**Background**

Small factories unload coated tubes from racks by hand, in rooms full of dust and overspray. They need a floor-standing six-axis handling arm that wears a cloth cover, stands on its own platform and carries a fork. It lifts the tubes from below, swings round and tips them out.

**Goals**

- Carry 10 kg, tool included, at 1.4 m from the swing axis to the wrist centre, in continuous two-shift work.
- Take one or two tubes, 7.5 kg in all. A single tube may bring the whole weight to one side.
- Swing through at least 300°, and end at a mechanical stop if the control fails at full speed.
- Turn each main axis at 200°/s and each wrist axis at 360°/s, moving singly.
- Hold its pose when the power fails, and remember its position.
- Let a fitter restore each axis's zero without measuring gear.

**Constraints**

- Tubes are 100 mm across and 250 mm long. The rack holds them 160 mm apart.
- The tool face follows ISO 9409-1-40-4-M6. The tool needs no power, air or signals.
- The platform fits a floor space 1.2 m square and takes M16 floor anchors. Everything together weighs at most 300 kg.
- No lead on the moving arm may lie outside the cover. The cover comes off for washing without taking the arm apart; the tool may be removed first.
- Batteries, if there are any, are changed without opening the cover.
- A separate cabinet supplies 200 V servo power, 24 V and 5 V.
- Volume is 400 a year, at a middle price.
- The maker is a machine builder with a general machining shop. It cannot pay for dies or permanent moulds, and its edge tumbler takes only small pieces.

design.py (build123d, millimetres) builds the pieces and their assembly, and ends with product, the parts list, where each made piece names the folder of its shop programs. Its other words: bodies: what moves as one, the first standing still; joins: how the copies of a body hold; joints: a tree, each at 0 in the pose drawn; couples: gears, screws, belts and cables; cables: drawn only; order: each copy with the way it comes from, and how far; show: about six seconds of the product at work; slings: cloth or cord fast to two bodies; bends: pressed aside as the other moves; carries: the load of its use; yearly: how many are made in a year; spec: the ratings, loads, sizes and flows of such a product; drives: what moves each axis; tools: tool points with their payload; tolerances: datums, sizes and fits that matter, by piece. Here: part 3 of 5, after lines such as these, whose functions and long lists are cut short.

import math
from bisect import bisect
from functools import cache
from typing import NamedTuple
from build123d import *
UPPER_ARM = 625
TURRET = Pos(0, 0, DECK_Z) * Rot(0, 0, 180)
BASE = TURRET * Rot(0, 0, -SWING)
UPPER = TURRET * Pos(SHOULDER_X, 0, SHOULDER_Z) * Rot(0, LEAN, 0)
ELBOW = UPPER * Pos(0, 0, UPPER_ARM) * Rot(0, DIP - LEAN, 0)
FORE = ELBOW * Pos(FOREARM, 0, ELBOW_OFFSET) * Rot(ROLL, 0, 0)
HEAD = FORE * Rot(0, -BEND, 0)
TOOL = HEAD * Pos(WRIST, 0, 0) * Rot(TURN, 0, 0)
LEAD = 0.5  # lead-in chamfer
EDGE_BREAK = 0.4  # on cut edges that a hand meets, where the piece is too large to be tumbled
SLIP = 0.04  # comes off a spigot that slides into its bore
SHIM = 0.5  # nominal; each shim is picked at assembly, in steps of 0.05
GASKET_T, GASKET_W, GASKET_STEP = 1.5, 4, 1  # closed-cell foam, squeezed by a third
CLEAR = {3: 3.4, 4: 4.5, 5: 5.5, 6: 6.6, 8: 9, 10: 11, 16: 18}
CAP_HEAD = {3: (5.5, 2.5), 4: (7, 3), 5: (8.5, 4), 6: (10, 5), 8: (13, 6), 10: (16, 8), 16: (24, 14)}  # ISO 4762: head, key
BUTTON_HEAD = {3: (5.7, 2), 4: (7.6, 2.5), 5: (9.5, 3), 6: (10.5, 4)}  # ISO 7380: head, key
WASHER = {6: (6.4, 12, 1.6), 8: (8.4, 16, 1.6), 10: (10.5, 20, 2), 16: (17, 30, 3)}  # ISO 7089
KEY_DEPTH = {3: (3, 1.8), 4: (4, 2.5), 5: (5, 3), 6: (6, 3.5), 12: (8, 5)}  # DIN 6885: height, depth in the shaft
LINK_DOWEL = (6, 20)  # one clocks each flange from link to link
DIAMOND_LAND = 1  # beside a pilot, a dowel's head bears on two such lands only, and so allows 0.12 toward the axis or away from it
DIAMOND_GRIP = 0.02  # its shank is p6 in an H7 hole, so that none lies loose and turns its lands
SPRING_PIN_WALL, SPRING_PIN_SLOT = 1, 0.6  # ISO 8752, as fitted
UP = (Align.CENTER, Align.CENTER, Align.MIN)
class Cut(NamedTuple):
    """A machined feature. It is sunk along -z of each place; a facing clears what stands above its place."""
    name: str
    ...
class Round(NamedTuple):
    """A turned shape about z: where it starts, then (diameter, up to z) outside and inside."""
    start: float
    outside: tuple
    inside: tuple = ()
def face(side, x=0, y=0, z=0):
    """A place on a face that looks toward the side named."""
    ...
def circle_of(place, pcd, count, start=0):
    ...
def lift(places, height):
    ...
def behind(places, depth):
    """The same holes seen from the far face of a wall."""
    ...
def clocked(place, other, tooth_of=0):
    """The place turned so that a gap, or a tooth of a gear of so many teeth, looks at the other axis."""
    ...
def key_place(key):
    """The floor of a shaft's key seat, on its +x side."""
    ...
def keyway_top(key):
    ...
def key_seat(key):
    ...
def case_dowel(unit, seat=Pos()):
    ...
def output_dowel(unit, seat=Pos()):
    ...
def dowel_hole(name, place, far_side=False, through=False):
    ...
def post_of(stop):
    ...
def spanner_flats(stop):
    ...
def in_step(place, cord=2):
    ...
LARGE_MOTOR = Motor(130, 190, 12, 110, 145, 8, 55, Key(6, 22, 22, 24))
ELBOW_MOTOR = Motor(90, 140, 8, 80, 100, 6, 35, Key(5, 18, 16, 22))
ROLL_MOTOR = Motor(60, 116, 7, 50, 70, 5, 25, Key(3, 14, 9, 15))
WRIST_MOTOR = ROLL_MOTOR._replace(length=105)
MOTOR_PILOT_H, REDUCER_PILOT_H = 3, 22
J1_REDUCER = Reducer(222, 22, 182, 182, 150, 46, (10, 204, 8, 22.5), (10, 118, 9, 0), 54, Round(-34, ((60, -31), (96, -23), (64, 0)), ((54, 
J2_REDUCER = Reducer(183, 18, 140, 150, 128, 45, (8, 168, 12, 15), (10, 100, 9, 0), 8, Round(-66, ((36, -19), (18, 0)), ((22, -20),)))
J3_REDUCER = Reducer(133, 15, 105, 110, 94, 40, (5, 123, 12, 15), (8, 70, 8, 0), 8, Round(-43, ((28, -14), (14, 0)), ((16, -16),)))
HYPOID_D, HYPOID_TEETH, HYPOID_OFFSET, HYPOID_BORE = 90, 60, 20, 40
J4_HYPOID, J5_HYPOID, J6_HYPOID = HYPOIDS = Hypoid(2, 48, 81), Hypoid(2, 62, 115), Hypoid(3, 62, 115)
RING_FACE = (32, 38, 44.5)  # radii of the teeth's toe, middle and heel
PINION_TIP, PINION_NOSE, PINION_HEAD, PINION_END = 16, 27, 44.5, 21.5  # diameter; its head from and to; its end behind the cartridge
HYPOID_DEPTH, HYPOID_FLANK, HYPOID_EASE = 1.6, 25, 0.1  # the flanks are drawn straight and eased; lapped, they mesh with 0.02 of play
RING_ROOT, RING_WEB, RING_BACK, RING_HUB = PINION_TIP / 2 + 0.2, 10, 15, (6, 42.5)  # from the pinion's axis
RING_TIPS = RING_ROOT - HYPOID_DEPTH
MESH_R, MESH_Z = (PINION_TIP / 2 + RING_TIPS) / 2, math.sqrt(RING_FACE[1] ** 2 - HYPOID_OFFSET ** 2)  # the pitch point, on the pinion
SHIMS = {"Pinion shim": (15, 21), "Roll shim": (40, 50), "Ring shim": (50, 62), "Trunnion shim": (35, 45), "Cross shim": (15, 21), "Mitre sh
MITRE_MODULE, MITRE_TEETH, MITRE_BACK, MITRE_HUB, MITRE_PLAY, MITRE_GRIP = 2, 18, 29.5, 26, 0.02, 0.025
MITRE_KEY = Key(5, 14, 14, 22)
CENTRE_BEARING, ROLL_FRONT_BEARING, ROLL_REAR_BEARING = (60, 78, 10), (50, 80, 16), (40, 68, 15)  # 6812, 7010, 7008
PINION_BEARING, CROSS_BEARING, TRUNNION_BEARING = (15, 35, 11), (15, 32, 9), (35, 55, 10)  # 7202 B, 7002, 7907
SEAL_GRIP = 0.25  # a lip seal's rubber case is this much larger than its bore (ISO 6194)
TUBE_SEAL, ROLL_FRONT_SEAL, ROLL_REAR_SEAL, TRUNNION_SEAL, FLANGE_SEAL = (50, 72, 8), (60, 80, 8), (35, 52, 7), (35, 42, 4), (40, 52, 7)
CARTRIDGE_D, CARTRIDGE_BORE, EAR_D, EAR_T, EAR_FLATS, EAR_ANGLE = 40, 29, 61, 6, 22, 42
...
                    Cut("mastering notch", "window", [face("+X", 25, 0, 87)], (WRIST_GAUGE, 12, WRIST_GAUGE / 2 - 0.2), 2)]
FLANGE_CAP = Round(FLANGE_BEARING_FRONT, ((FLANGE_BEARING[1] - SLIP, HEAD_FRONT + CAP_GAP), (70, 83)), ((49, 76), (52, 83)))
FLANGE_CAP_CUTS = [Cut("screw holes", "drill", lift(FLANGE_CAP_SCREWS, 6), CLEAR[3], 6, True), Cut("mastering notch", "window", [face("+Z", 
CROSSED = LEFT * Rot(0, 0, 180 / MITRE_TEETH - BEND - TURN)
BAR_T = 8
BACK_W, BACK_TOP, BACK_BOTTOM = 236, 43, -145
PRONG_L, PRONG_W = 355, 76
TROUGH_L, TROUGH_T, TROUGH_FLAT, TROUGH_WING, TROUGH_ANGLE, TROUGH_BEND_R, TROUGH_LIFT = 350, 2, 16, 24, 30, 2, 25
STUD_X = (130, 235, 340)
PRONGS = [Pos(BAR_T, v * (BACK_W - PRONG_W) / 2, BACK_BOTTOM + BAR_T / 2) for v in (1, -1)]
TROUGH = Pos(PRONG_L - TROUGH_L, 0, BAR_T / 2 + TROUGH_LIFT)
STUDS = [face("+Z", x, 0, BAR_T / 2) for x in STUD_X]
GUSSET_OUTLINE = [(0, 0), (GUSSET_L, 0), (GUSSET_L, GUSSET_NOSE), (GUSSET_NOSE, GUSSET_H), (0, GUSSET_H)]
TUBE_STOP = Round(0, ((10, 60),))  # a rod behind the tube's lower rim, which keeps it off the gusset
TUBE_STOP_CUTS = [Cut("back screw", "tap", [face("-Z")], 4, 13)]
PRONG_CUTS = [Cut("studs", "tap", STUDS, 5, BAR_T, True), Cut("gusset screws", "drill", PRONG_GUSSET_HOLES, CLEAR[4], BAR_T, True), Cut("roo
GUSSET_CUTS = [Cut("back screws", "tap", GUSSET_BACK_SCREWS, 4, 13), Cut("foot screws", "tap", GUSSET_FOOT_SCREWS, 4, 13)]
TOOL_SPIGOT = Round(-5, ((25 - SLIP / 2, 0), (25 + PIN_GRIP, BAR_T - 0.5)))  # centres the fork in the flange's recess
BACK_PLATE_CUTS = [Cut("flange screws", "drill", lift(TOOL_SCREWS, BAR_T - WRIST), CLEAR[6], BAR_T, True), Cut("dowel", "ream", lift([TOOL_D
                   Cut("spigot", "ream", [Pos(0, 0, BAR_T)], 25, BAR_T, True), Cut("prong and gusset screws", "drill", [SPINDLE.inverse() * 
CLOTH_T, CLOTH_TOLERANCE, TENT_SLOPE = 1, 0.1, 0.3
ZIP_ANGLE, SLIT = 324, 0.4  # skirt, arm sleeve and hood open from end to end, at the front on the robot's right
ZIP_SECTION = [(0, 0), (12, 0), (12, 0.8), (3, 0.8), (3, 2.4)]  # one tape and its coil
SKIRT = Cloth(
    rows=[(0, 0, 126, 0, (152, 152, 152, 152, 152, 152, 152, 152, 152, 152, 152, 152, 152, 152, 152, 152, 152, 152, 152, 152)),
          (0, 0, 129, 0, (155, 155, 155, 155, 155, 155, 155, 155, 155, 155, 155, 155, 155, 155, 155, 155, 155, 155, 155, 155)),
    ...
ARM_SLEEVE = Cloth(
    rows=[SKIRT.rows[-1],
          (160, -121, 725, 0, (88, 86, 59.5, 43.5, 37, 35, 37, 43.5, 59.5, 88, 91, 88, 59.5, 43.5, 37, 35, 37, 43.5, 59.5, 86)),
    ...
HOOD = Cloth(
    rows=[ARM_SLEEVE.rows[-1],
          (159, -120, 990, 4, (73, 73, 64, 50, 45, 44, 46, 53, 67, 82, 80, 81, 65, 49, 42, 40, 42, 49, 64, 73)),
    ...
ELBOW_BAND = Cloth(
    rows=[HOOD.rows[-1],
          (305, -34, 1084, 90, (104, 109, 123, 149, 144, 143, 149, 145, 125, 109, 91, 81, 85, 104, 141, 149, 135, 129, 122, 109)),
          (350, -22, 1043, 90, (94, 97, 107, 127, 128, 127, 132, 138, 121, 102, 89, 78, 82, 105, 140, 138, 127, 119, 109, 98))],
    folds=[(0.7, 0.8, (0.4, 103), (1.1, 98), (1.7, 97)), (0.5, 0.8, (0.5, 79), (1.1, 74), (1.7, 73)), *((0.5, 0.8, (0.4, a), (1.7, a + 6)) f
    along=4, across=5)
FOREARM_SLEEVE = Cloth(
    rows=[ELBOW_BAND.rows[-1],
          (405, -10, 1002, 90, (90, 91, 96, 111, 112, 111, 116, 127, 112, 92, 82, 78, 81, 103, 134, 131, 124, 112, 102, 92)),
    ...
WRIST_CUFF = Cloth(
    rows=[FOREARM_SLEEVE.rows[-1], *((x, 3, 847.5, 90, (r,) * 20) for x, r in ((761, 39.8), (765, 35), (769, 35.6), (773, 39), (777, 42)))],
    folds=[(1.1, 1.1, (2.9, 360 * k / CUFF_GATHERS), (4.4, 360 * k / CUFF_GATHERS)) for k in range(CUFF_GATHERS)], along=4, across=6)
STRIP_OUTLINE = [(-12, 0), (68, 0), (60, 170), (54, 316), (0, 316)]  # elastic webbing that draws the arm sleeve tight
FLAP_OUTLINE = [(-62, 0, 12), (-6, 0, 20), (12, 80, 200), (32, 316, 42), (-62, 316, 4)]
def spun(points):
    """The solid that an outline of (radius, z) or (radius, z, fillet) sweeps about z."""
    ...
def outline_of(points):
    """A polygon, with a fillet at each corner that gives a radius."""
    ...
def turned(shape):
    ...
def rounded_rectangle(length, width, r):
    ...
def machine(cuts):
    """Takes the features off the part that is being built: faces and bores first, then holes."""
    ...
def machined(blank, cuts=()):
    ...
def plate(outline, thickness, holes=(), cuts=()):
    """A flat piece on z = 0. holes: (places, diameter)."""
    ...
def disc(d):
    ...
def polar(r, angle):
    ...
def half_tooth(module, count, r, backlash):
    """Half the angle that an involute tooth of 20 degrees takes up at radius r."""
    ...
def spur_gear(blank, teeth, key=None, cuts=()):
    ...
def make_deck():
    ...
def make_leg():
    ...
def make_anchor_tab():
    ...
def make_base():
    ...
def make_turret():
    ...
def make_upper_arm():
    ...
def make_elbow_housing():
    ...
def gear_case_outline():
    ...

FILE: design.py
# ================================================================ gears, shafts and caps
def make_centre_gear():
    return spur_gear(CENTRE_GEAR, CENTRE_TEETH, cuts=CENTRE_GEAR_CUTS)


def make_swing_pinion():
    return spur_gear(SWING_PINION, SWING_PINION_TEETH, LARGE_MOTOR.key, SWING_PINION_CUTS)


def make_roll_pinion():
    return spur_gear(ROLL_PINION, ROLL_PINION_TEETH, ROLL_MOTOR.key, SMALL_PINION_CUTS)


def make_roll_wheel():
    return spur_gear(ROLL_WHEEL, ROLL_WHEEL_TEETH, WHEEL_KEY)


def make_wrist_pinion():
    return spur_gear(WRIST_PINION, WRIST_PINION_TEETH, WRIST_MOTOR.key, SMALL_PINION_CUTS)


def make_wrist_wheel():
    return spur_gear(WRIST_WHEEL, WRIST_WHEEL_TEETH, WHEEL_KEY)


def make_swing_stop():
    return machined(turned(SWING_STOP), SWING_STOP_CUTS)


def make_shoulder_stop():
    return machined(turned(SHOULDER_STOP))


def make_arm_stop():
    return machined(turned(post_of(ARM_STOP)), spanner_flats(ARM_STOP))


def make_cable_tube():
    return machined(turned(CABLE_TUBE), CABLE_TUBE_CUTS)


def make_roll_shaft():
    return machined(turned(ROLL_SHAFT), ROLL_SHAFT_CUTS)


def make_bearing_cap():
    return machined(turned(BEARING_CAP), BEARING_CAP_CUTS)


def make_seal_cover():
    return machined(turned(SEAL_COVER), SEAL_COVER_CUTS)


def make_cable_liner():
    return machined(turned(CABLE_LINER))


def spacer(gears):
    length = gears.back - gears.front - 2 * PINION_BEARING[2] - SHIM
    return Round(0, ((21, length),), ((PINION_BEARING[0] + 0.2, length),))


def make_roll_spacer():
    return machined(turned(spacer(J4_HYPOID)))


def make_wrist_spacer():
    return machined(turned(spacer(J5_HYPOID)))


def make_ring_spacer():
    return machined(turned(RING_SPACER))


def make_roll_cartridge():
    return machined(turned(cartridge_of(J4_HYPOID)), cartridge_cuts(J4_HYPOID))


def make_wrist_cartridge():
    return machined(turned(cartridge_of(J5_HYPOID)), cartridge_cuts(J5_HYPOID))


def make_trunnion():
    return machined(turned(TRUNNION), TRUNNION_CUTS)


def make_cross_shaft():
    return machined(turned(CROSS_SHAFT), CROSS_SHAFT_CUTS)


def make_bearing_sleeve():
    return machined(turned(SLEEVE), SLEEVE_CUTS)


def make_cheek_cover():
    return machined(turned(CHEEK_COVER), CHEEK_COVER_CUTS)


def make_tool_flange():
    return machined(turned(TOOL_FLANGE), TOOL_FLANGE_CUTS)


def make_flange_cap():
    return machined(turned(FLANGE_CAP), FLANGE_CAP_CUTS)


# ================================================================ plates, lids and guides
def make_motor_plate():
    return plate(rounded_rectangle(*WRIST_SECTION), PLATE_T, cuts=MOTOR_PLATE_CUTS)


def make_connector_panel():
    ports = [([PANEL.inverse() * place], d + 0.4) for place, d in ((POWER_SOCKET, POWER_THREAD), (SIGNAL_SOCKET, SIGNAL_THREAD), (AIR_PORT, AIR_THREAD), (GREASE_PORT, AIR_THREAD))]
    return plate(rounded_rectangle(PANEL_W, PANEL_H, 4), PANEL_T, [(PANEL_SCREWS, CLEAR[5]), *ports], PANEL_CUTS)


def make_board_tray():
    with BuildPart() as tray:
        with BuildSketch(Plane.XZ):
            add(outline_of([(0, 0, TRAY_BEND_R + TRAY_T), (TRAY_L, 0), (TRAY_L, TRAY_T), (TRAY_T, TRAY_T, TRAY_BEND_R), (TRAY_T, TRAY_LIP), (0, TRAY_LIP)]))
        extrude(amount=TRAY_W / 2, both=True)
        with Locations(*TRAY_SCREWS):
            Hole(CLEAR[4] / 2, TRAY_T)
        with Locations(*[BOARD * p for p in BOARD_SCREWS], *[TERMINALS * p for p in TERMINAL_SCREWS]):
            Hole(STANDOFF_D / 2, STANDOFF_H)
        with Locations(TRAY_EARTH):
            Hole(CLEAR[5] / 2, TRAY_T)
        with Locations(*TRAY_CLIPS):
            Hole(CLEAR[8] / 2, TRAY_T)
    return tray.part


def make_encoder_board():
    return plate(rounded_rectangle(BOARD_L, BOARD_W, BOARD_R), BOARD_T, [(BOARD_SCREWS, BOARD_HOLE)])


def arm_lid(hub):
    return plate(disc(2 * hub[1] - 2), LID_T, [(lid_screws(hub), CLEAR[4]), ([Pos()], GROMMET_HOLE)])


def make_shoulder_lid():
    return arm_lid(ARM_HUBS[0])


def make_elbow_lid():
    return arm_lid(ARM_HUBS[1])


def make_gear_case_lid():
    return plate(gear_case_outline(), LID_T, [(CASE_LID_SCREWS, CLEAR[4])])


def make_hatch_lid():
    return plate(rounded_rectangle(*HATCH_SIZE), LID_T, [(HATCH_SCREWS, CLEAR[4]), ([HATCH_CLIP], CLEAR[8])])


def gasket(length, width, r):
    return plate(rounded_rectangle(length + 2 * GASKET_W, width + 2 * GASKET_W, r + GASKET_W) - rounded_rectangle(length, width, r), GASKET_T)


def make_panel_gasket():
    return gasket(*PANEL_WINDOW)


def make_hatch_gasket():
    return gasket(*HATCH_WINDOW)


def make_cartridge_shim():
    with BuildPart() as shim:
        with BuildSketch():
            Circle(EAR_D / 2)
            Circle(CARTRIDGE_D / 2 + 0.15, mode=Mode.SUBTRACT)
            with Locations(*[side * Pos(EAR_FLATS, 0) for side in EAR_SIDES]):
                Rectangle(EAR_D, EAR_D, align=(Align.MIN, Align.CENTER), mode=Mode.SUBTRACT)
            with Locations(*EAR_SCREWS):
                Circle(CLEAR[5] / 2, mode=Mode.SUBTRACT)
        extrude(amount=SHIM)
    return shim.part


def make_stop_cover():
    return plate(outline_of([(-62, 13, 3), (-62, -2, 5), (-30, -17, 20), (30, -17, 20), (62, -2, 5), (62, 13, 3)]), LID_T, [(STOP_COVER_SCREWS, CLEAR[4])])


def make_shoulder_guide():
    outline = outline_of([(-26, -26, 22), (28, -26, 18), (58, 49, 6), (30, 51, 6), (-26, 24, 20)])
    return plate(outline, GUIDE_T, [(SHOULDER_GUIDE_SCREWS, CLEAR[5]), ([Pos()], GROMMET_HOLE)])


def make_elbow_guide():
    with BuildSketch() as outline:
        with Locations((-60, 0)):
            RectangleRounded(43, 70, 6)
        with Locations((GUIDE_Y, 0)):
            Circle(BUNDLE_D / 2, mode=Mode.SUBTRACT)
            Rectangle(BUNDLE_D, GUIDE_SLOT, align=(Align.MAX, Align.CENTER), mode=Mode.SUBTRACT)
        fillet(outline.vertices().filter_by_position(Axis.Y, -GUIDE_SLOT, GUIDE_SLOT), 0.6)
    return plate(outline.sketch.face(), GUIDE_T, [(CAP_SCREWS[2:4], CLEAR[5])])


# ================================================================ fork tool
def back_plate_outline():
    return outline_of([(-BACK_W / 2, BACK_BOTTOM), (BACK_W / 2, BACK_BOTTOM), (BACK_W / 2, BACK_TOP), (-BACK_W / 2, BACK_TOP)])


def make_back_plate():
    return plate(back_plate_outline(), BAR_T, cuts=BACK_PLATE_CUTS)


def make_tool_spigot():
    return machined(turned(TOOL_SPIGOT))


def make_tube_stop():
    return machined(turned(TUBE_STOP), TUBE_STOP_CUTS)


def make_prong():
    with BuildPart() as prong:
        Box(PRONG_L, PRONG_W, BAR_T, align=(Align.MIN, Align.CENTER, Align.CENTER))
        chamfer(prong.faces().filter_by(Plane.XY).edges(), EDGE_BREAK)
        machine(PRONG_CUTS)
    return prong.part


def make_gusset():
    with BuildPart() as gusset:
        extrude(outline_of(GUSSET_OUTLINE), amount=BAR_T / 2, both=True)
        machine(GUSSET_CUTS)
    return gusset.part


def make_trough():
    a = math.radians(TROUGH_ANGLE)
    lip = Vector(TROUGH_FLAT / 2, 0) + Vector(polar(TROUGH_WING, a))
    inner_lip = lip + Vector(polar(TROUGH_T, a + math.pi / 2))
    half = [(TROUGH_FLAT / 2, 0, TROUGH_BEND_R + TROUGH_T), (lip.X, lip.Y), (inner_lip.X, inner_lip.Y), (TROUGH_FLAT / 2 - TROUGH_T * math.tan(a / 2), TROUGH_T, TROUGH_BEND_R)]
    with BuildPart() as trough:
        with BuildSketch(Plane.YZ):
            add(outline_of(half + [(-p[0], *p[1:]) for p in half[::-1]]))
        extrude(amount=TROUGH_L)
        lips = trough.faces().sort_by(Axis.Y)
        fillet(ShapeList([lips[0], lips[-1]]).edges().filter_by(Axis.X) + trough.faces().filter_by(Plane.YZ).edges(), EDGE_BREAK)
        with Locations(*[(x - TROUGH.position.X, 0, TROUGH_T) for x in STUD_X]):
            Hole(CLEAR[5] / 2, TROUGH_T)
    return trough.part


# ================================================================ bought units, drawn to their outside
def motor_sockets(motor):
    """The mouths of the power and of the encoder socket; a plug leaves along +z of each."""
    if motor.side < ELBOW_MOTOR.side:
        return [face("-Z", 0, y, -motor.length) for y in (10, -10)]
    return [face("+Z", motor.side / 2 + thread / 2 + 5, v * (thread / 2 + 5), 60 - motor.length) for thread, v in zip(socket_threads(motor), (1, -1))]


def socket_threads(motor):
    """Power and encoder: no plug fits the other's socket."""
    return {LARGE_MOTOR.side: (32, 12), ELBOW_MOTOR.side: (17, 12), ROLL_MOTOR.side: (15, 10)}[motor.side]


def make_motor_case(motor):
    side, small = motor.side, motor.side < ELBOW_MOTOR.side
    with BuildPart() as case:
        with BuildSketch():
            RectangleRounded(side, side, side / 14)
            with PolarLocations(motor.pcd / 2, 4, 45):
                Circle(CLEAR[motor.screw] / 2, mode=Mode.SUBTRACT)
        extrude(amount=-motor.flange)
        with BuildSketch(Plane.XY.offset(-motor.flange)):  # stator and brake, with corners cut back for the screws
            Rectangle(side - 1, side - 1)
            across = motor.pcd - CAP_HEAD[motor.screw][0] - 1
            Rectangle(across, across, rotation=45, mode=Mode.INTERSECT)
        extrude(amount=motor.flange + 22 - motor.length)
        with Locations((0, 0, -motor.length)):  # encoder cap
            Cylinder(0.46 * side, 22, align=UP)
        fillet(case.edges().sort_by(Axis.Z)[0], 4)
        Cylinder((motor.pilot - SLIP) / 2, MOTOR_PILOT_H, align=UP)
        with Locations((0, 0, 16 - motor.length)):
            Cylinder(motor.key.shaft / 2 + 0.05, motor.length, align=UP, mode=Mode.SUBTRACT)
        for mouth, thread in zip(motor_sockets(motor), socket_threads(motor)):
            with Locations(mouth):
                if not small:
                    with Locations((-2, 0, -11)):
                        Box(thread + 10, thread + 6, 22)
                Hole(thread / 2, 7)
    return case.part


def make_motor_shaft(motor):
    return machined(turned(Round(16.1 - motor.length, ((motor.key.shaft, motor.shaft_length),))), [key_seat(motor.key)])


def make_plug(thread, d, length):
    return machined(turned(Round(-6, ((thread, 0), (d, length / 2), (d - 3, length)))))


def make_cable_plug(thread, d, length):
    """A fluted coupling ring, and a gland with a hexagon and a domed end."""
    ring, flats = 0.4 * length, 0.82 * d
    with BuildPart() as plug:
        add(turned(Round(-6, ((thread, 0), (d, ring)))))
        with PolarLocations(d / 2, 18):
            Box(1.4, 1.6, ring, align=UP, mode=Mode.SUBTRACT)
        add(spun([(0, ring), (flats / 2 - 0.5, ring), (flats / 2 - 0.5, length, 3), (0, length)]))
        with BuildSketch(Plane.XY.offset(ring + 2)):
            RegularPolygon(flats / 2, 6, major_radius=False)
        extrude(amount=0.3 * length)
    return plug.part


def reducer_taps(unit):
    thread = unit.output_screws[0]
    return Cut("output", "tap", circle_of(face("+Z", z=unit.length), *unit.output_screws[1:]), thread, 2 * thread)


def input_room(unit):
    return turned(Round(unit.input.start, tuple((d + 1, z + 0.5) for d, z in unit.input.outside)))


def make_reducer_case(unit):
    shape = Round(-REDUCER_PILOT_H, ((unit.pilot - SLIP, 0), (unit.flange, unit.flange_t), (unit.front, unit.length - 6)), ((0, -12), (unit.output + 0.1, unit.length - 6)))
    with BuildPart() as case:
        add(turned(shape))
        add(input_room(unit), mode=Mode.SUBTRACT)
        with Locations(*circle_of(face("+Z", z=unit.flange_t), *unit.case_screws[1:])):
            Hole(CLEAR[unit.case_screws[0]] / 2, unit.flange_t)
        machine([dowel_hole("dowel", case_dowel(unit), far_side=True)])
    return case.part


def make_reducer_output(unit):
    with BuildPart() as carrier:
        add(turned(Round(-11.9, ((unit.output - SLIP, unit.length),), ((unit.bore, unit.length),))))
        add(input_room(unit), mode=Mode.SUBTRACT)
        machine([reducer_taps(unit), dowel_hole("dowel", output_dowel(unit))])
    return carrier.part


SUN_TAPS = Cut("centre gear", "tap", behind(CENTRE_GEAR_SCREWS, 47), 6, 8, True)


def make_reducer_input(unit, key=None):
    with BuildPart() as gear:
        add(turned(unit.input))
        if key:
            with Locations((0, 0, unit.input.start)):
                Box(keyway_top(key), key.width, unit.input.inside[0][1] - unit.input.start - 1, align=(Align.MIN, Align.CENTER, Align.MIN), mode=Mode.SUBTRACT)
        else:
            machine([SUN_TAPS])
    return gear.part


def hypoid_lead(gears):
    """The pinion's lead, and its lead angle: the teeth run the way in which the two gears slide at the pitch point."""
    slope = HYPOID_OFFSET / (MESH_R * HYPOID_TEETH / gears.starts - MESH_Z)
    return 2 * math.pi * MESH_R * slope, math.atan(slope)


def ring_tooth(gears):
    """Lengthwise it is an involute, since the pinion's thread passes like a rack."""
    lead, angle = hypoid_lead(gears)
    base_r = lead / gears.starts * math.cos(angle) * HYPOID_TEETH / (2 * math.pi)
    unrolled = [math.tan(a) - a for a in (math.acos(base_r / r) for r in RING_FACE)]
    sections = []
    for z in (RING_TIPS, RING_ROOT):
        half = math.pi / (2 * HYPOID_TEETH) + ((z - MESH_R) * math.tan(math.radians(HYPOID_FLANK)) - HYPOID_EASE) / base_r
        left, right = ([(*polar(r, a - unrolled[1] + side * half), z) for r, a in zip(RING_FACE, unrolled)] for side in (1, -1))
        sections.append(Wire([Edge.make_three_point_arc(*left), Edge.make_line(left[2], right[2]), Edge.make_three_point_arc(*right[::-1]), Edge.make_line(right[0], left[0])]))
    return Solid.make_loft(sections, ruled=True)


def make_hypoid_ring(gears):
    with BuildPart() as ring:
        if gears is J4_HYPOID:
            add(turned(Round(RING_HUB[0], ((57, RING_ROOT), (HYPOID_D, RING_BACK), (58, RING_HUB[1])), ((ROLL_KEY.shaft, RING_HUB[1]),))))
            Box(keyway_top(ROLL_KEY), ROLL_KEY.width, 100, align=(Align.MIN, Align.CENTER, Align.CENTER), mode=Mode.SUBTRACT)
        else:
            add(turned(Round(RING_ROOT, ((HYPOID_D, RING_BACK),), ((61, RING_WEB), (HYPOID_BORE, RING_BACK)))))
            with Locations(*lift(RING_SCREWS, RING_BACK - RING_WEB - PINION_Y)):
                CounterSinkHole(CLEAR[4] / 2, 4.5, RING_BACK - RING_WEB, 90)
            with Locations(*lift(RING_DOWELS, RING_BACK - RING_WEB - PINION_Y)):
                Hole(RING_DOWEL[0] / 2, RING_BACK - RING_WEB)
        tooth = ring_tooth(gears)
        with PolarLocations(0, HYPOID_TEETH):
            add(tooth)
    return ring.part


def meshing_turn(gears, pinion, ring):
    """Where round the pinion a groove crosses the pitch point's plane, for the two as they are placed."""
    toward = Plane(pinion.inverse() * ring).z_dir
    point = (ring.inverse() * pinion * Pos(0, 0, MESH_Z)).position
    return math.degrees(math.atan2(toward.Y, toward.X) + math.atan2(point.Y, point.X) * HYPOID_TEETH / gears.starts)


def make_hypoid_pinion(gears, turn):
    lead, _ = hypoid_lead(gears)
    pitch, wheel_end = lead / gears.starts, gears.back + WRIST_WHEEL_TEETH.end - 0.5
    flank = [(r, pitch / 4 + (r - MESH_R) * math.tan(math.radians(HYPOID_FLANK))) for r in (PINION_TIP / 2 - HYPOID_DEPTH, PINION_TIP / 2 + 0.2)]
    with BuildPart() as groove:
        with BuildLine() as path:
            Helix(lead, pitch, MESH_R, lefthand=True)
        with BuildSketch(Plane.XZ):
            add(outline_of(flank + [(r, -z) for r, z in flank[::-1]]))
        sweep(path=path.line, is_frenet=True)
    steps = ((PINION_TIP, PINION_HEAD), (20, gears.front), (PINION_BEARING[0], gears.back - 0.5), (WHEEL_KEY.shaft, wheel_end), (WHEEL_NUT[0], gears.back + PINION_END))
    with BuildPart() as pinion:
        add(turned(Round(PINION_NOSE, steps)))
        machine([key_seat(WHEEL_KEY._replace(z=gears.back + WHEEL_KEY.z))])
        for k in range(-3, 4):
            for place in circle_of(Pos(0, 0, MESH_Z + k * pitch), 0, gears.starts, turn):
                add(groove.part.moved(place), mode=Mode.SUBTRACT)
    return pinion.part

def make_mitre_gear():
    m, pitch_r, slant = MITRE_MODULE, MITRE_MODULE * MITRE_TEETH / 2, math.sqrt(0.5)
    bore, hub = MITRE_KEY.shaft / 2, MITRE_HUB / 2
    toe = 0.72  # the small end of the teeth, as a share of the cone distance
    flank = []
    for h in (m * k / 4 for k in range(-5, 6)):  # heights on the back cone
        r, z = pitch_r + h * slant, pitch_r - h * slant
        angle = math.pi / MITRE_TEETH - half_tooth(m, MITRE_TEETH / slant, pitch_r / slant + h, MITRE_PLAY / 2) / slant
        flank.append(polar(r / z, angle))
    gaps = []
    for z in (10, pitch_r + 4):
        left, right = ([(x * z, side * y * z, z) for x, y in flank] for side in (1, -1))
        gaps.append(Wire([Edge.make_spline(left), Edge.make_line(left[-1], right[-1]), Edge.make_spline(right[::-1]), Edge.make_line(right[0], left[0])]))
    tip, root = (pitch_r + m * slant, pitch_r - m * slant), (pitch_r - 2 * m * slant, pitch_r + 2 * m * slant)
    with BuildPart() as gear:
        add(spun([(bore, toe * root[1]), (toe * root[0], toe * root[1]), (toe * tip[0], toe * tip[1]), tip, root, (hub, root[1]), (hub, MITRE_BACK - 1.5), (hub - 1.5, MITRE_BACK), (bore, MITRE_BACK)]))
        Box(keyway_top(MITRE_KEY), MITRE_KEY.width, 100, align=(Align.MIN, Align.CENTER, Align.CENTER), mode=Mode.SUBTRACT)
        one = Solid.make_loft(gaps, ruled=True)
        with PolarLocations(0, MITRE_TEETH):
            add(one, mode=Mode.SUBTRACT)
    return gear.part


def ball_track(size, ball):
    bore, outside, width = size
    return Pos(0, 0, width / 2) * Solid.make_torus((bore + outside) / 4, ball / 2)


@cache
def make_inner_ring(size, ball=0):
    bore, outside, width = size
    with BuildPart() as ring:
        add(turned(Round(0, ((bore + 0.32 * (outside - bore), width),), ((bore, width),))))
        if ball:
            add(ball_track(size, ball + 0.06), mode=Mode.SUBTRACT)
    return ring.part


@cache
def make_outer_ring(size, ball=0):
    """With the balls and their shields, which stand back from the faces."""
    bore, outside, width = size
    low, mid, r = (bore + 0.32 * (outside - bore)) / 2 + 0.03, (bore + 0.73 * (outside - bore)) / 2, outside / 2
    with BuildPart() as ring:
        add(spun([(low, 0.4), (mid, 0.4), (mid, 0), (r - 0.3, 0), (r, 0.3), (r, width - 0.3), (r - 0.3, width), (mid, width), (mid, width - 0.4), (low, width - 0.4)]))
        if ball:
            add(ball_track(size, ball))
    return ring.part


def make_lip_seal(size):
    """The open side, with the garter spring, faces the grease at +z."""
    r, h, w = (size[0] - SLIP) / 2, (size[1] + SEAL_GRIP - size[0] + SLIP) / 2, size[2]
    ring = [(0.93, 0), (1, 0.1), (1, 0.9), (0.93, 1), (0.76, 1), (0.72, 0.95), (0.72, 0.28)]
    lip = [(0.3, 0.28), (0.25, 0.42), (0.3, 0.56), (0.3, 0.76), (0.36, 0.8), (0.36, 0.88), (0.3, 0.95), (0.23, 0.95), (0, 0.72), (0.205, 0.28), (0.22, 0)]
    with BuildPart() as seal:
        with BuildSketch(Plane.XZ):
            with BuildLine():
                Polyline(*[(r + a * h, b * w) for a, b in ring], *[(r + a * w, b * w) for a, b in lip], close=True)
            make_face()
            with Locations((r + 0.34 * w, 0.66 * w)):
                Circle(0.07 * w)
        revolve(axis=Axis.Z)
    return seal.part


def make_o_ring(bore, cord=2):
    with BuildPart() as ring:
        Torus((bore + cord) / 2, cord / 2)
    return ring.part


def make_slotted_nut(thread, d, height):
    with BuildPart() as nut:
        add(turned(Round(0, ((d, height - 1), (thread + 8, height)), ((thread, height),))))
        with PolarLocations(d / 2, 4):
            Box(4, 5, 3 * height, mode=Mode.SUBTRACT)
    return nut.part


@cache
def make_nut(thread, flats, height):
    with BuildPart() as nut:
        with BuildSketch():
            RegularPolygon(flats / 2, 6, major_radius=False)
            Circle(thread / 2, mode=Mode.SUBTRACT)
        extrude(amount=height)
    return nut.part


def screw_with(head, thread, length, key, socket_depth):
    with BuildPart() as screw:
        add(spun([(0, -length), (thread / 2 - 0.4, -length), (thread / 2, 0.4 - length), *head]))
        with BuildSketch(Plane.XY.offset(head[-1][1])):
            RegularPolygon(key / 2, 6, major_radius=False)
        extrude(amount=-socket_depth, mode=Mode.SUBTRACT)
    return screw.part


@cache
def make_cap_screw(m, length):
    r, key = CAP_HEAD[m][0] / 2, CAP_HEAD[m][1]
    return screw_with([(m / 2, 0), (r, 0), (r, 0.9 * m), (r - 0.1 * m, m), (0, m)], m, length, key, 0.55 * m)


@cache
def make_button_screw(m, length):
    r, key = BUTTON_HEAD[m][0] / 2, BUTTON_HEAD[m][1]
    return screw_with([(m / 2, 0), (r, 0), (r, 0.1 * m), (0.75 * r, 0.38 * m), (0.45 * r, 0.55 * m), (0, 0.55 * m)], m, length, key, 0.35 * m)


@cache
def make_countersunk_screw(m, length):
    return screw_with([(m / 2, -0.62 * m), (1.12 * m, 0), (0, 0)], m, length, BUTTON_HEAD[m][1], 0.44 * m)


@cache
def make_set_screw(m, length):
    return screw_with([(m / 2, 0), (0, 0)], m, length, m / 2, m / 2)


@cache
def make_grease_plug(m=8):
    return screw_with([(m / 2, 0), (m / 2 + 2, 0), (m / 2 + 2, 3), (0, 3)], m, m, m / 2, m / 2)


@cache
def make_dowel(d, length):
    return machined(turned(Round(0, ((d, length),))))


@cache
def make_diamond_pin(d, length):
    """A round shank, and a head whose lands lie on y."""
    apex = d / 2 + DIAMOND_LAND / 2 / math.tan(math.radians(30))
    waist = apex * math.tan(math.radians(30))
    with BuildPart() as pin:
        add(turned(Round(0, ((d + DIAMOND_GRIP, length / 2), (d - SLIP, length)))))
        with BuildSketch(Plane.XY.offset(length / 2)):
            Circle(d)
            Polygon((waist, 0), (0, apex), (-waist, 0), (0, -apex), mode=Mode.SUBTRACT)
        extrude(amount=length / 2, mode=Mode.SUBTRACT)
    return pin.part


@cache
def make_spring_pin(d, length):
    """Its slot lies on y, in the line of the load."""
    with BuildPart() as pin:
        Cylinder(d / 2, length, align=UP)
        chamfer(pin.edges().filter_by(GeomType.CIRCLE), LEAD)
        Cylinder(d / 2 - SPRING_PIN_WALL, length, align=UP, mode=Mode.SUBTRACT)
        Box(SPRING_PIN_SLOT, d, length, align=(Align.CENTER, Align.MAX, Align.MIN), mode=Mode.SUBTRACT)
    return pin.part


@cache
def make_key(width, length):
    return plate(rounded_rectangle(length, width, width / 2), KEY_DEPTH[width][0])


def keyed(place, key):
    return place * key_place(key) * make_key(key.width, key.length)


def make_buffer():
    return machined(turned(Round(0, ((ARM_STOP.buffer, BUFFER_H),), ((ARM_STOP.pin, BUFFER_H),))))


@cache
def make_washer(bore, d, thickness):
    return plate(disc(d), thickness, [([Pos()], bore)])


def make_shim(name):
    bore, d = SHIMS[name]
    return make_washer(bore + 0.1, d, SHIM)


def make_grommet():
    """Slit along one side to go round the harness, and drawn whole"""
    with BuildPart() as grommet:
        with Locations((0, 0, GROMMET_LIP / 2), (0, 0, -LID_T - GROMMET_LIP / 2)):
            Cylinder(GROMMET_HOLE / 2 + 4, GROMMET_LIP)
        fillet(grommet.edges(), 0.4 * GROMMET_LIP)
        with Locations((0, 0, -LID_T / 2)):
            Cylinder(GROMMET_HOLE / 2 + 0.2, LID_T)
        Cylinder(COLLAR_D / 2, COLLAR_H, align=UP)
        Cylinder(BUNDLE_D / 2, 3 * COLLAR_H, mode=Mode.SUBTRACT)
    return grommet.part


def make_cable_tie():
    r, width, t = COLLAR_D / 2 - 0.3, 4.8, 1.3
    with BuildPart() as tie:
        with Locations((-r - t / 2, 0, -r - 2.8)):  # head, with the tail cut flush in its slot
            Box(8, 7.9, 5.6)
            fillet(tie.edges().filter_by(Axis.Z), 1.6)
            fillet(tie.faces().sort_by(Axis.Z)[0].edges(), t / 3)
            Box(2 * t, width + 0.6, 5.6, mode=Mode.SUBTRACT)
            Box(t, width, 5.6)
        with BuildSketch(Plane.XZ):
            for radius, mode in ((r + t, Mode.ADD), (r, Mode.SUBTRACT)):
                Circle(radius, mode=mode)
                Rectangle(radius, radius, align=Align.MAX, mode=mode)
        extrude(amount=width / 2, both=True)
    return tie.part


def make_harness_clip(bundle, height):
    """Its ring opens on a hinge, and is drawn shut"""
    with BuildPart() as clip:
        add(turned(Round(-8, ((8, 0), (12, height - bundle / 2 + 1)))))
        with Locations(face("+X", z=height)):
            Cylinder(bundle / 2 + 2, 13)
            Cylinder(bundle / 2, 13, mode=Mode.SUBTRACT)
    return clip.part


def make_tube_bush():
    r = CABLE_TUBE.inside[0][0] / 2
    return machined(spun([(r - 1.5, -10), (r - 0.4, -10), (r + 0.2, -8), (r + 0.2, 0), (r + 3, 0), (r + 3, 2.5, 1), (r - 1.5, 2.5, 2)]))


def make_earth_lug():
    with BuildPart() as lug:
        with BuildSketch():
            Circle(4.75)
            Rectangle(LUG_REACH, 3.4, align=(Align.MIN, Align.CENTER))
            Circle(2.65, mode=Mode.SUBTRACT)
        extrude(amount=LUG_T)
        with Locations((LUG_REACH, 0, 0)):  # crimp barrel
            Cylinder(2, LUG_H, align=UP)
    return lug.part


def make_clinch_nut():
    return machined(spun([(1.5, -0.9), (STANDOFF_D / 2, -0.9), (STANDOFF_D / 2, 0), (3.15, 0), (3.15, 1.5), (1.5, 1.5)]))


def make_standoff():
    return plate(disc(STANDOFF_D), STANDOFF_H, [([Pos()], 3)])


def make_panel_socket(thread):
    with BuildPart() as socket:
        add(turned(Round(-12, ((thread, 0), (thread + 2, 12)), ((0, 3), (thread - 4, 12)))))
        with BuildSketch():
            RegularPolygon(thread / 2 + 2, 6, major_radius=False)
        extrude(amount=3)
    return socket.part


def make_battery_box():
    width, height, depth = BATTERY_BOX
    with BuildPart() as box:
        add(plate(rounded_rectangle(*BATTERY_FLANGE[:2], 5), BATTERY_FLANGE[2], [(BATTERY_SCREWS, CLEAR[4])]))
        extrude(rounded_rectangle(width, height, 4), amount=-depth)
        extrude(rounded_rectangle(width, height, 4), amount=BATTERY_FLANGE[2] + 4)  # the drawer's front
    return box.part


def make_terminal_block():
    with BuildPart() as block:
        Box(*TERMINAL_BLOCK, align=UP)
        fillet(block.edges().filter_by(Axis.Z), 2)
        Box(TERMINAL_BLOCK[0] + 18, 12, 2.5, align=UP)
        with Locations(*TERMINAL_SCREWS):
            Hole(CLEAR[3] / 2)
    return block.part


# ================================================================ cloth suit
def through(points, steps, closed):
    """So many steps from each point to the next, on a smooth curve through them all."""
    ends = [points[-1], *points, *points[:2]] if closed else [points[0] * 2 - points[1], *points, points[-1] * 2 - points[-2]]
    curve = [b + ((c - a) + (a * 2 - b * 5 + c * 4 - d) * t + ((b - c) * 3 + d - a) * t * t) * (t / 2)
             for a, b, c, d in zip(ends, ends[1:], ends[2:], ends[3:]) for t in (k / steps for k in range(steps))]
    return curve if closed else curve + points[-1:]


def section_plane(row):
    return Plane(Pos(row[:3]) * Rot(0, row[3], 0))


def outward(cloth, hoops):
    """One millimetre out of the cloth from each point of each hoop; at the two hems the step stays in the hem's plane."""
    last, steps = len(hoops) - 1, []
    hems = {0: section_plane(cloth.rows[0]).z_dir, last: section_plane(cloth.rows[-1]).z_dir}
    for i, hoop in enumerate(hoops):
        round_about = [hoop[(j + 1) % len(hoop)] - hoop[j - 1] for j in range(len(hoop))]
        normals = [t.cross(b - a).normalized() for t, a, b in zip(round_about, hoops[max(i - 1, 0)], hoops[min(i + 1, last)])]
        if i in hems:
            normals = [flat / max(0.4, flat.dot(n)) for t, n in zip(round_about, normals) for flat in [t.cross(hems[i]).normalized()]]
        steps.append(normals)
    return steps


def over_motor(point, x, z, r, y):
    """Cloth lies flat on a motor's round end and falls away from its rim."""
    off = max(0, math.hypot(point.X - x, point.Z - z) - r)
    pushed = 16 * math.exp(-(off / 14) ** 2 - ((y - point.Y) / 40) ** 2)
    return Vector(point.X, min(point.Y + pushed, y - TENT_SLOPE * off / (1 + off / 70)), point.Z)


def fold_heights(cloth, count, around):
    """How far the folds lift each point, in stitches: they narrow where the cloth is gathered."""
    heights = [[0] * around for _ in range(count)]
    for rise, width, *marks in cloth.folds:
        path = through([Vector(row * cloth.along, angle * around / 360) for row, angle in marks], 40, False)
        for k, (a, b) in enumerate(zip(path, path[1:])):
            share = rise * math.sin(math.pi * (k + 0.5) / len(path)) ** 0.5 * (b - a).length / (2.5 * width)
            u, v, reach = a.X, a.Y, math.ceil(3 * width)
            for i in range(max(1, round(u) - reach), min(count - 1, round(u) + reach + 1)):
                for j in range(round(v) - reach, round(v) + reach + 1):
                    heights[i][j % around] += share * math.exp(-((i - u) ** 2 + (j - v) ** 2) / (2 * width ** 2))
    return heights


def hoops_of(cloth):
    """The inside of a cloth piece, as closed rows of points from hem to hem. If it opens, each row starts at the zip."""
    sections = [through([section_plane(row).from_local_coords(polar(r, 2 * math.pi * k / len(row[4]))) for k, r in enumerate(row[4])], cloth.across, True) for row in cloth.rows]
    hoops = [list(hoop) for hoop in zip(*(through(list(line), cloth.along, False) for line in zip(*sections)))]
    if cloth.motor:
        hoops = [[over_motor(p, *cloth.motor) for p in hoop] for hoop in hoops]
    heights = fold_heights(cloth, len(hoops), len(hoops[0]))
    stitches = [sum((p - q).length for p, q in zip(hoop, hoop[1:])) / len(hoop) for hoop in hoops]
    hoops = [[p + n * (h * stitch) for p, n, h in zip(*line)] for *line, stitch in zip(hoops, outward(cloth, hoops), heights, stitches)]
    start = len(hoops[0]) * ZIP_ANGLE // 360 if cloth.slit else 0
    return [hoop[start:] + hoop[:start] for hoop in hoops]


def layer(cloth, hoops, out):
    return [[p + n * out for p, n in zip(*line)] for line in zip(hoops, outward(cloth, hoops))]


def hoop_wire(points, slit=0):
    """A closed curve through the points, in four quarters that run into each other; a short line bridges the slit."""
    n, ring = len(points) // 4, points + points[:2]
    ways = [(ring[k * n + 1] - points[k * n - 1]) / 2 for k in range(5)]
    ring[0], ring[-2] = (points[0] + ways[0].normalized() * (side * slit / 2) for side in (1, -1))
    quarters = [Edge.make_spline(ring[k * n:k * n + n + 1], ways[k:k + 2], parameters=list(range(n + 1)), scale=False) for k in range(4)]
    return Wire(quarters + ([Edge.make_line(ring[-2], ring[0])] if slit else []))


def quarters_of(shape):
    return ShapeList(side for side in shape.faces().filter_by(GeomType.BSPLINE) if min(edge.length for edge in side.edges()) > 10)


def eased(solid, quarters):
    """Gives each quarter the tolerance of cloth, by setting a corner at either hem that far off its surface."""
    for quarter in quarters:
        for end in (0, 1):
            corner = solid.vertices().sort_by_distance(quarter.position_at(0, end))[0].wrapped.TShape()
            corner.Pnt((quarter.position_at(0, end) + quarter.normal_at(0, end) * CLOTH_TOLERANCE).to_pnt())
            corner.Tolerance(1.1 * CLOTH_TOLERANCE)
    return solid


def sewn(cloth):
    """A tube of cloth: its inside, its outside, the two hems and, if it opens, the two edges of its slit."""
    hoops = hoops_of(cloth)
    inner, outer = ([hoop_wire(hoop, cloth.slit) for hoop in layer(cloth, hoops, out)] for out in (0, CLOTH_T))
    skins = [Shell.make_loft(wires) for wires in (outer, inner)]
    if cloth.slit:
        lips = [skin.faces().sort_by(lambda side: min(edge.length for edge in side.edges()))[0].edges().sort_by(SortBy.LENGTH)[2:].sort_by(lambda lip: lip.vertices().sort_by(Axis.Z)[0].X) for skin in skins]
        rims = [Face.make_surface_from_curves(*pair) for pair in zip(*lips)]
        ends = [edge for rim in rims for edge in rim.edges().sort_by(SortBy.LENGTH)[:2]]
        hems = [edge for wires in (outer, inner) for k in (0, -1) for edge in wires[k].edges().filter_by(GeomType.BSPLINE)]
        rims += [Face(outline) for outline in Wire.combine(hems + ends, 1e-5)]
    else:
        rims = [Face(outer[k], [inner[k]]) for k in (0, -1)]
    with BuildPart() as tube:
        add(Solid(Shell([*quarters_of(skins[0]), *quarters_of(skins[1]), *rims])))
    return eased(tube.part, quarters_of(tube.part))


def make_zip(cloth):
    """It is drawn shut, without its slider"""
    hoops, sections = hoops_of(cloth), []
    for hoop, normals in zip(layer(cloth, hoops, CLOTH_T), outward(cloth, hoops)):
        left, right = ([hoop[0] + (hoop[side] - hoop[0]).normalized() * u + normals[0] * v for u, v in ZIP_SECTION] for side in (1, -1))
        sections.append(Wire.make_polygon(left + right[:0:-1]))
    return machined(Solid.make_loft(sections, ruled=True))


def make_skirt():
    return sewn(SKIRT)


def make_arm_sleeve():
    return sewn(ARM_SLEEVE)


def make_elastic_strip():
    return plate(outline_of(STRIP_OUTLINE), CLOTH_T)


def make_sleeve_flap():
    return plate(outline_of(FLAP_OUTLINE), CLOTH_T)


def make_hood():
    return sewn(HOOD)


def make_elbow_band():
    return sewn(ELBOW_BAND)


def make_forearm_sleeve():
    return sewn(FOREARM_SLEEVE)


def make_wrist_cuff():
    return sewn(WRIST_CUFF)


# ================================================================ assembly
J1_ROTOR = clocked(J1_MOTOR, Pos())
J1_INPUT = CENTRE_PLACE * Pos(0, 0, -31) * Rot(180, 0, 0)
GEAR_CASE = ELBOW * J4_PINION_AXIS
MOTORS = [(TURRET * J1_MOTOR * Rot(0, 0, -90), LARGE_MOTOR), (TURRET * J2_MOTOR, LARGE_MOTOR), (ELBOW * J3_MOTOR, ELBOW_MOTOR), (ELBOW * J4_MOTOR * Rot(0, 0, 90), ROLL_MOTOR),
          (FORE * J5_MOTOR, ROLL_MOTOR), (FORE * J6_MOTOR, WRIST_MOTOR)]
ROTORS = [TURRET * J1_ROTOR, TURRET * J2_MOTOR, ELBOW * J3_MOTOR, ELBOW * J4_ROTOR, FORE * J5_ROTOR, FORE * J6_ROTOR]
SOCKETS = [[place * mouth for mouth in motor_sockets(motor)] for place, motor in MOTORS]
PINIONS = list(zip((ELBOW * J4_PINION, FORE * J5_PINION, FORE * J6_PINION), HYPOIDS))
PINION_BEARINGS = [place * Pos(0, 0, z) for place, gears in PINIONS for z in (gears.front, gears.back - PINION_BEARING[2])]
WHEELS = [place * Pos(0, 0, gears.back) for place, gears in PINIONS]
CARTRIDGE_SEATS = [GEAR_CASE * cartridge_seat(J4_HYPOID), *(FORE * seat for seat in FORK_SEATS)]
CHEEKS = [FORE * RIGHT, FORE * LEFT]
RING_CARRIERS = [HEAD * RIGHT, FORE * CROSSED]
RINGS = [ELBOW * ROLLED * Pos(0, 0, ROLL_PINION_X) * Rot(180, 0, 0), *lift(RING_CARRIERS, PINION_Y)]
CROSS_BEARINGS = [*lift(CHEEKS, OUTER_SEAT), CHEEKS[1] * Pos(0, 0, INNER_SEAT)]
LIDS = [UPPER * SHOULDER_LID, UPPER * ELBOW_LID, GEAR_CASE * Pos(0, 0, CASE_TOP_Y), FORE * HATCH, TURRET * STOP_HATCH]
LID_SCREWS = [lid * p for lid, pattern in zip(LIDS, (*map(lid_screws, ARM_HUBS), CASE_LID_SCREWS, HATCH_SCREWS, STOP_COVER_SCREWS)) for p in pattern]
BUFFERS = [TURRET * J2_STOP * Pos(0, 0, SHOULDER_STOP.outside[0][1]), ELBOW * J3_STOP * Pos(0, 0, ARM_STOP.foot_h)]
GREASE_PLUGS = [frame * p for frame, plugs in ((TURRET, TURRET_PLUGS), (UPPER, ARM_PLUGS), (ELBOW, ELBOW_PLUGS)) for p in plugs]
LINK_DOWELS = [*behind([BASE * output_dowel(J1_REDUCER, J1_SEAT)], 0), TURRET * case_dowel(J1_REDUCER, J1_SEAT), TURRET * case_dowel(J2_REDUCER, J2_SEAT),
               *behind([UPPER * p for p in ARM_DOWELS], 0), ELBOW * case_dowel(J3_REDUCER, J3_SEAT), ELBOW * ROLLED * ROLL_DOWEL * Rot(0, 0, 90)]
GROMMETS = lift([*LIDS[:2], TURRET * SHOULDER_GUIDES[0]], LID_T) + [TURRET * SHOULDER_GUIDES[1] * Rot(0, 180, 0)]
TIED = (1, 3, 4)  # the elbow lid's grommet only guides, so that J3 twists the leads along the whole upper arm
CLIPS = [ELBOW * HARNESS_CLIP, *(BASE * TRAY * p for p in TRAY_CLIPS)]
WRIST_CLIP, = behind([LIDS[3] * HATCH_CLIP], 0)
SMALL_PORTS = [BASE * AIR_PORT, BASE * GREASE_PORT]
EARTH_POINTS = [BASE * TRAY * TRAY_EARTH, BASE * BASE_EARTH, UPPER * ARM_EARTH]
OUTER_EARTH = BASE * EARTH_STUD * Rot(0, 0, 180)
PINION_SET_SCREWS = [rotor * SMALL_PINION_CUTS[0].places[0] for rotor in ROTORS[3:]]
MITRES = [FORE * CROSSED, HEAD * TURNED]
TROUGH_STUDS = [TOOL * prong * stud for prong in PRONGS for stud in STUDS]


def each(frame, places, piece, height=0):
    return [frame * place * piece for place in lift(places, height)]


if __name__ == "__main__":
    world = Pos()
    large_motor, large_shaft = make_motor_case(LARGE_MOTOR), make_motor_shaft(LARGE_MOTOR)
    hypoid_pinions = [place * make_hypoid_pinion(gears, meshing_turn(gears, place, ring)) for (place, gears), ring in zip(PINIONS, RINGS)]
    assembly = Compound(children=[
        PLATFORM * make_deck(),  # Deck-1
        *each(PLATFORM, LEGS, make_leg(), TAB_T),  # Leg
        *each(PLATFORM, LEGS, make_anchor_tab()),  # Anchor tab
        BASE * make_base(),  # Base-1
        *each(BASE, BASE_BOLTS, make_cap_screw(16, 35), WASHER[16][2]),  # Base bolt
        *each(BASE, BASE_BOLTS, make_washer(*WASHER[16])),  # Base washer
        *each(BASE, BASE_DOWELS, make_dowel(*BASE_DOWEL), 1 - DECK_T),  # Base dowel
        *each(world, LINK_DOWELS, make_diamond_pin(*LINK_DOWEL), -LINK_DOWEL[1] / 2),  # Link dowel
        BASE * J1_GREASE_INLET * make_plug(6, 10, FITTING_H),  # Grease fitting-1
        BASE * TUBE_PLACE * make_cable_tube(),  # Cable tube-1
        *each(BASE * TUBE_PLACE, TUBE_SCREWS, make_cap_screw(5, 12), 5),  # Tube screw
        BASE * in_step(BASE_CEILING) * make_o_ring(TUBE_SEAL[0]),  # Tube O-ring-1
        *each(BASE * TUBE_PLACE, TUBE_ENDS, make_tube_bush()),  # Tube bush
        BASE * PANEL * make_connector_panel(),  # Connector panel-1
        *each(BASE * PANEL, PANEL_SCREWS, make_button_screw(5, 12), PANEL_T),  # Panel screw
        BASE * PANEL * Pos(0, 0, -GASKET_STEP) * make_panel_gasket(),  # Panel gasket-1
        BASE * POWER_SOCKET * make_panel_socket(POWER_THREAD),  # Power socket-1
        BASE * SIGNAL_SOCKET * make_panel_socket(SIGNAL_THREAD),  # Signal socket-1
        SMALL_PORTS[0] * make_panel_socket(AIR_THREAD),  # Air port-1
        SMALL_PORTS[1] * make_panel_socket(AIR_THREAD),  # Grease port-1
        BASE * POWER_SOCKET * Pos(0, 0, -PANEL_T - 5) * make_nut(POWER_THREAD, 46, 5),  # Power socket nut-1
        BASE * SIGNAL_SOCKET * Pos(0, 0, -PANEL_T - 3) * make_nut(SIGNAL_THREAD, 24, 3),  # Signal socket nut-1
        *each(world, SMALL_PORTS, make_nut(AIR_THREAD, 15, 2.8), -PANEL_T - 2.8),  # Air port nut
        BASE * POWER_SOCKET * Pos(0, 0, 12) * make_cable_plug(POWER_THREAD - 4, 42, 24),  # Power cable plug-1
        BASE * SIGNAL_SOCKET * Pos(0, 0, 12) * make_cable_plug(SIGNAL_THREAD - 4, 26, 20),  # Signal cable plug-1
        *each(world, SMALL_PORTS, make_grease_plug(), 12),  # Air port cap
        BASE * EARTH_STUD * Pos(0, 0, LUG_T) * make_cap_screw(5, 16),  # Earth screw-1
        EARTH_POINTS[0] * Pos(0, 0, LUG_T + EARTH_WASHER[2]) * make_nut(5, 8, 4.7),  # Earth nut-1
        *each(world, [*EARTH_POINTS, OUTER_EARTH], make_earth_lug()),  # Earth lug
        *each(world, EARTH_POINTS, make_washer(*EARTH_WASHER), LUG_T),  # Toothed washer
        *each(world, EARTH_POINTS[1:], make_cap_screw(5, 8), LUG_T + EARTH_WASHER[2]),  # Earth lug screw
        BASE * TRAY * make_board_tray(),  # Board tray-1
        *each(BASE * TRAY, TRAY_SCREWS, make_button_screw(4, 6)),  # Tray screw
        *each(BASE * TRAY * BOARD, BOARD_SCREWS, make_standoff(), -STANDOFF_H),  # Standoff
        BASE * TRAY * BOARD * make_encoder_board(),  # Encoder board-1
        *each(BASE * TRAY * BOARD, BOARD_SCREWS, make_button_screw(3, 6), BOARD_T),  # Board screw
        BASE * BATTERY * make_battery_box(),  # Battery box-1
        *each(BASE * BATTERY, BATTERY_SCREWS, make_button_screw(4, 8), BATTERY_FLANGE[2]),  # Battery screw
        BASE * TRAY * TERMINALS * make_terminal_block(),  # Terminal block-1
        *each(BASE * TRAY * TERMINALS, TERMINAL_SCREWS, make_button_screw(3, 8), 2.5),  # Terminal screw
        *each(BASE * TRAY * TERMINALS, behind(TERMINAL_SCREWS, TRAY_T), make_clinch_nut()),  # Clinch nut
        BASE * BASE_STOP * make_swing_stop(),  # Swing stop-1
        TURRET * J2_STOP * make_shoulder_stop(),  # Shoulder stop-1
        ELBOW * J3_STOP * make_arm_stop(),  # Arm stop-1
        *each(world, BUFFERS, make_buffer()),  # Arm buffer

        TURRET * make_turret(),  # Turret-1
        LIDS[4] * make_stop_cover(),  # Stop cover-1
        TURRET * J1_SEAT * make_reducer_case(J1_REDUCER),  # J1 reducer case-1
        BASE * J1_SEAT * make_reducer_output(J1_REDUCER),  # J1 reducer output-1
        TURRET * J1_INPUT * make_reducer_input(J1_REDUCER),  # J1 reducer input-1
        *each(TURRET, J1_CASE_SCREWS, make_cap_screw(10, 40), J1_REDUCER.flange_t),  # J1 case screw
        *each(BASE, J1_OUTPUT_SCREWS, make_cap_screw(10, 40)),  # J1 output screw
        TURRET * in_step(J1_SEAT) * make_o_ring(J1_REDUCER.pilot),  # J1 case O-ring-1
        BASE * in_step(J1_OUTPUT_FACE) * make_o_ring(J1_O_RING),  # J1 output O-ring-1
        TURRET * CENTRE_PLACE * make_centre_gear(),  # Centre gear-1
        *each(TURRET * CENTRE_PLACE, CENTRE_GEAR_SCREWS, make_cap_screw(6, 16), -7),  # Centre gear screw
        TURRET * CENTRE_PLACE * Pos(0, 0, 19) * make_inner_ring(CENTRE_BEARING),  # Centre bearing inner-1
        TURRET * CENTRE_PLACE * Pos(0, 0, 19) * make_outer_ring(CENTRE_BEARING),  # Centre bearing outer-1
        TURRET * face("-Z", z=TUBE_SEAL_Z + TUBE_SEAL[2]) * make_lip_seal(TUBE_SEAL),  # Tube seal-1
        *[place * large_motor for place, _ in MOTORS[:2]],  # Large motor
        *each(world, ROTORS[:2], large_shaft),  # Large motor shaft
        *[keyed(rotor, LARGE_MOTOR.key) for rotor in ROTORS[:2]],  # Large motor key
        *each(TURRET, J1_MOTOR_SCREWS + J2_MOTOR_SCREWS, make_cap_screw(8, 25), LARGE_MOTOR.flange),  # Large motor screw
        *each(TURRET, [in_step(J1_PAD), in_step(J2_PAD)], make_o_ring(LARGE_MOTOR.pilot)),  # Large motor O-ring
        ROTORS[0] * make_swing_pinion(),  # Swing pinion-1
        ROTORS[0] * SWING_PINION_CUTS[0].places[0] * make_set_screw(6, 8),  # Swing pinion set screw-1
        *each(world, GREASE_PLUGS, make_grease_plug()),  # Grease plug
        *each(TURRET, SHOULDER_GUIDES, make_shoulder_guide()),  # Shoulder guide
        *each(TURRET, GUIDE_SCREWS, make_button_screw(5, 10), GUIDE_T),  # Guide screw

        TURRET * J2_SEAT * make_reducer_case(J2_REDUCER),  # J2 reducer case-1
        UPPER * face("-Y", y=J2_SEAT_Y) * make_reducer_output(J2_REDUCER),  # J2 reducer output-1

        TURRET * J2_SEAT * Rot(0, 0, 180) * make_reducer_input(J2_REDUCER, LARGE_MOTOR.key),  # J2 reducer input-1
        *each(TURRET, J2_CASE_SCREWS, make_cap_screw(8, 30), J2_REDUCER.flange_t),  # J2 case screw
        *each(UPPER, output_screws(ARM_HUBS[0]), make_cap_screw(10, 35), WASHER[10][2]),  # J2 output screw
        *each(UPPER, output_screws(ARM_HUBS[0]), make_washer(*WASHER[10])),  # J2 output washer
        TURRET * in_step(J2_SEAT) * make_o_ring(J2_REDUCER.pilot),  # J2 case O-ring-1
        UPPER * make_upper_arm(),  # Upper arm-1
        LIDS[0] * make_shoulder_lid(),  # Shoulder lid-1
        LIDS[1] * make_elbow_lid(),  # Elbow lid-1
        *each(world, GROMMETS, make_grommet()),  # Grommet
        *each(world, [GROMMETS[n - 1] * face("-Y", z=COLLAR_H - 4) for n in TIED], make_cable_tie()),  # Cable tie
        *each(world, LID_SCREWS, make_button_screw(4, 8), LID_T),  # Lid screw

        ELBOW * make_elbow_housing(),  # Elbow housing-1
        ELBOW * J3_SEAT * make_reducer_case(J3_REDUCER),  # J3 reducer case-1
        UPPER * Pos(0, 0, UPPER_ARM) * J3_SEAT * make_reducer_output(J3_REDUCER),  # J3 reducer output-1
        ELBOW * J3_SEAT * Rot(0, 0, 180) * make_reducer_input(J3_REDUCER, ELBOW_MOTOR.key),  # J3 reducer input-1
        *each(ELBOW, J3_CASE_SCREWS, make_cap_screw(5, 25), J3_REDUCER.flange_t),  # J3 case screw
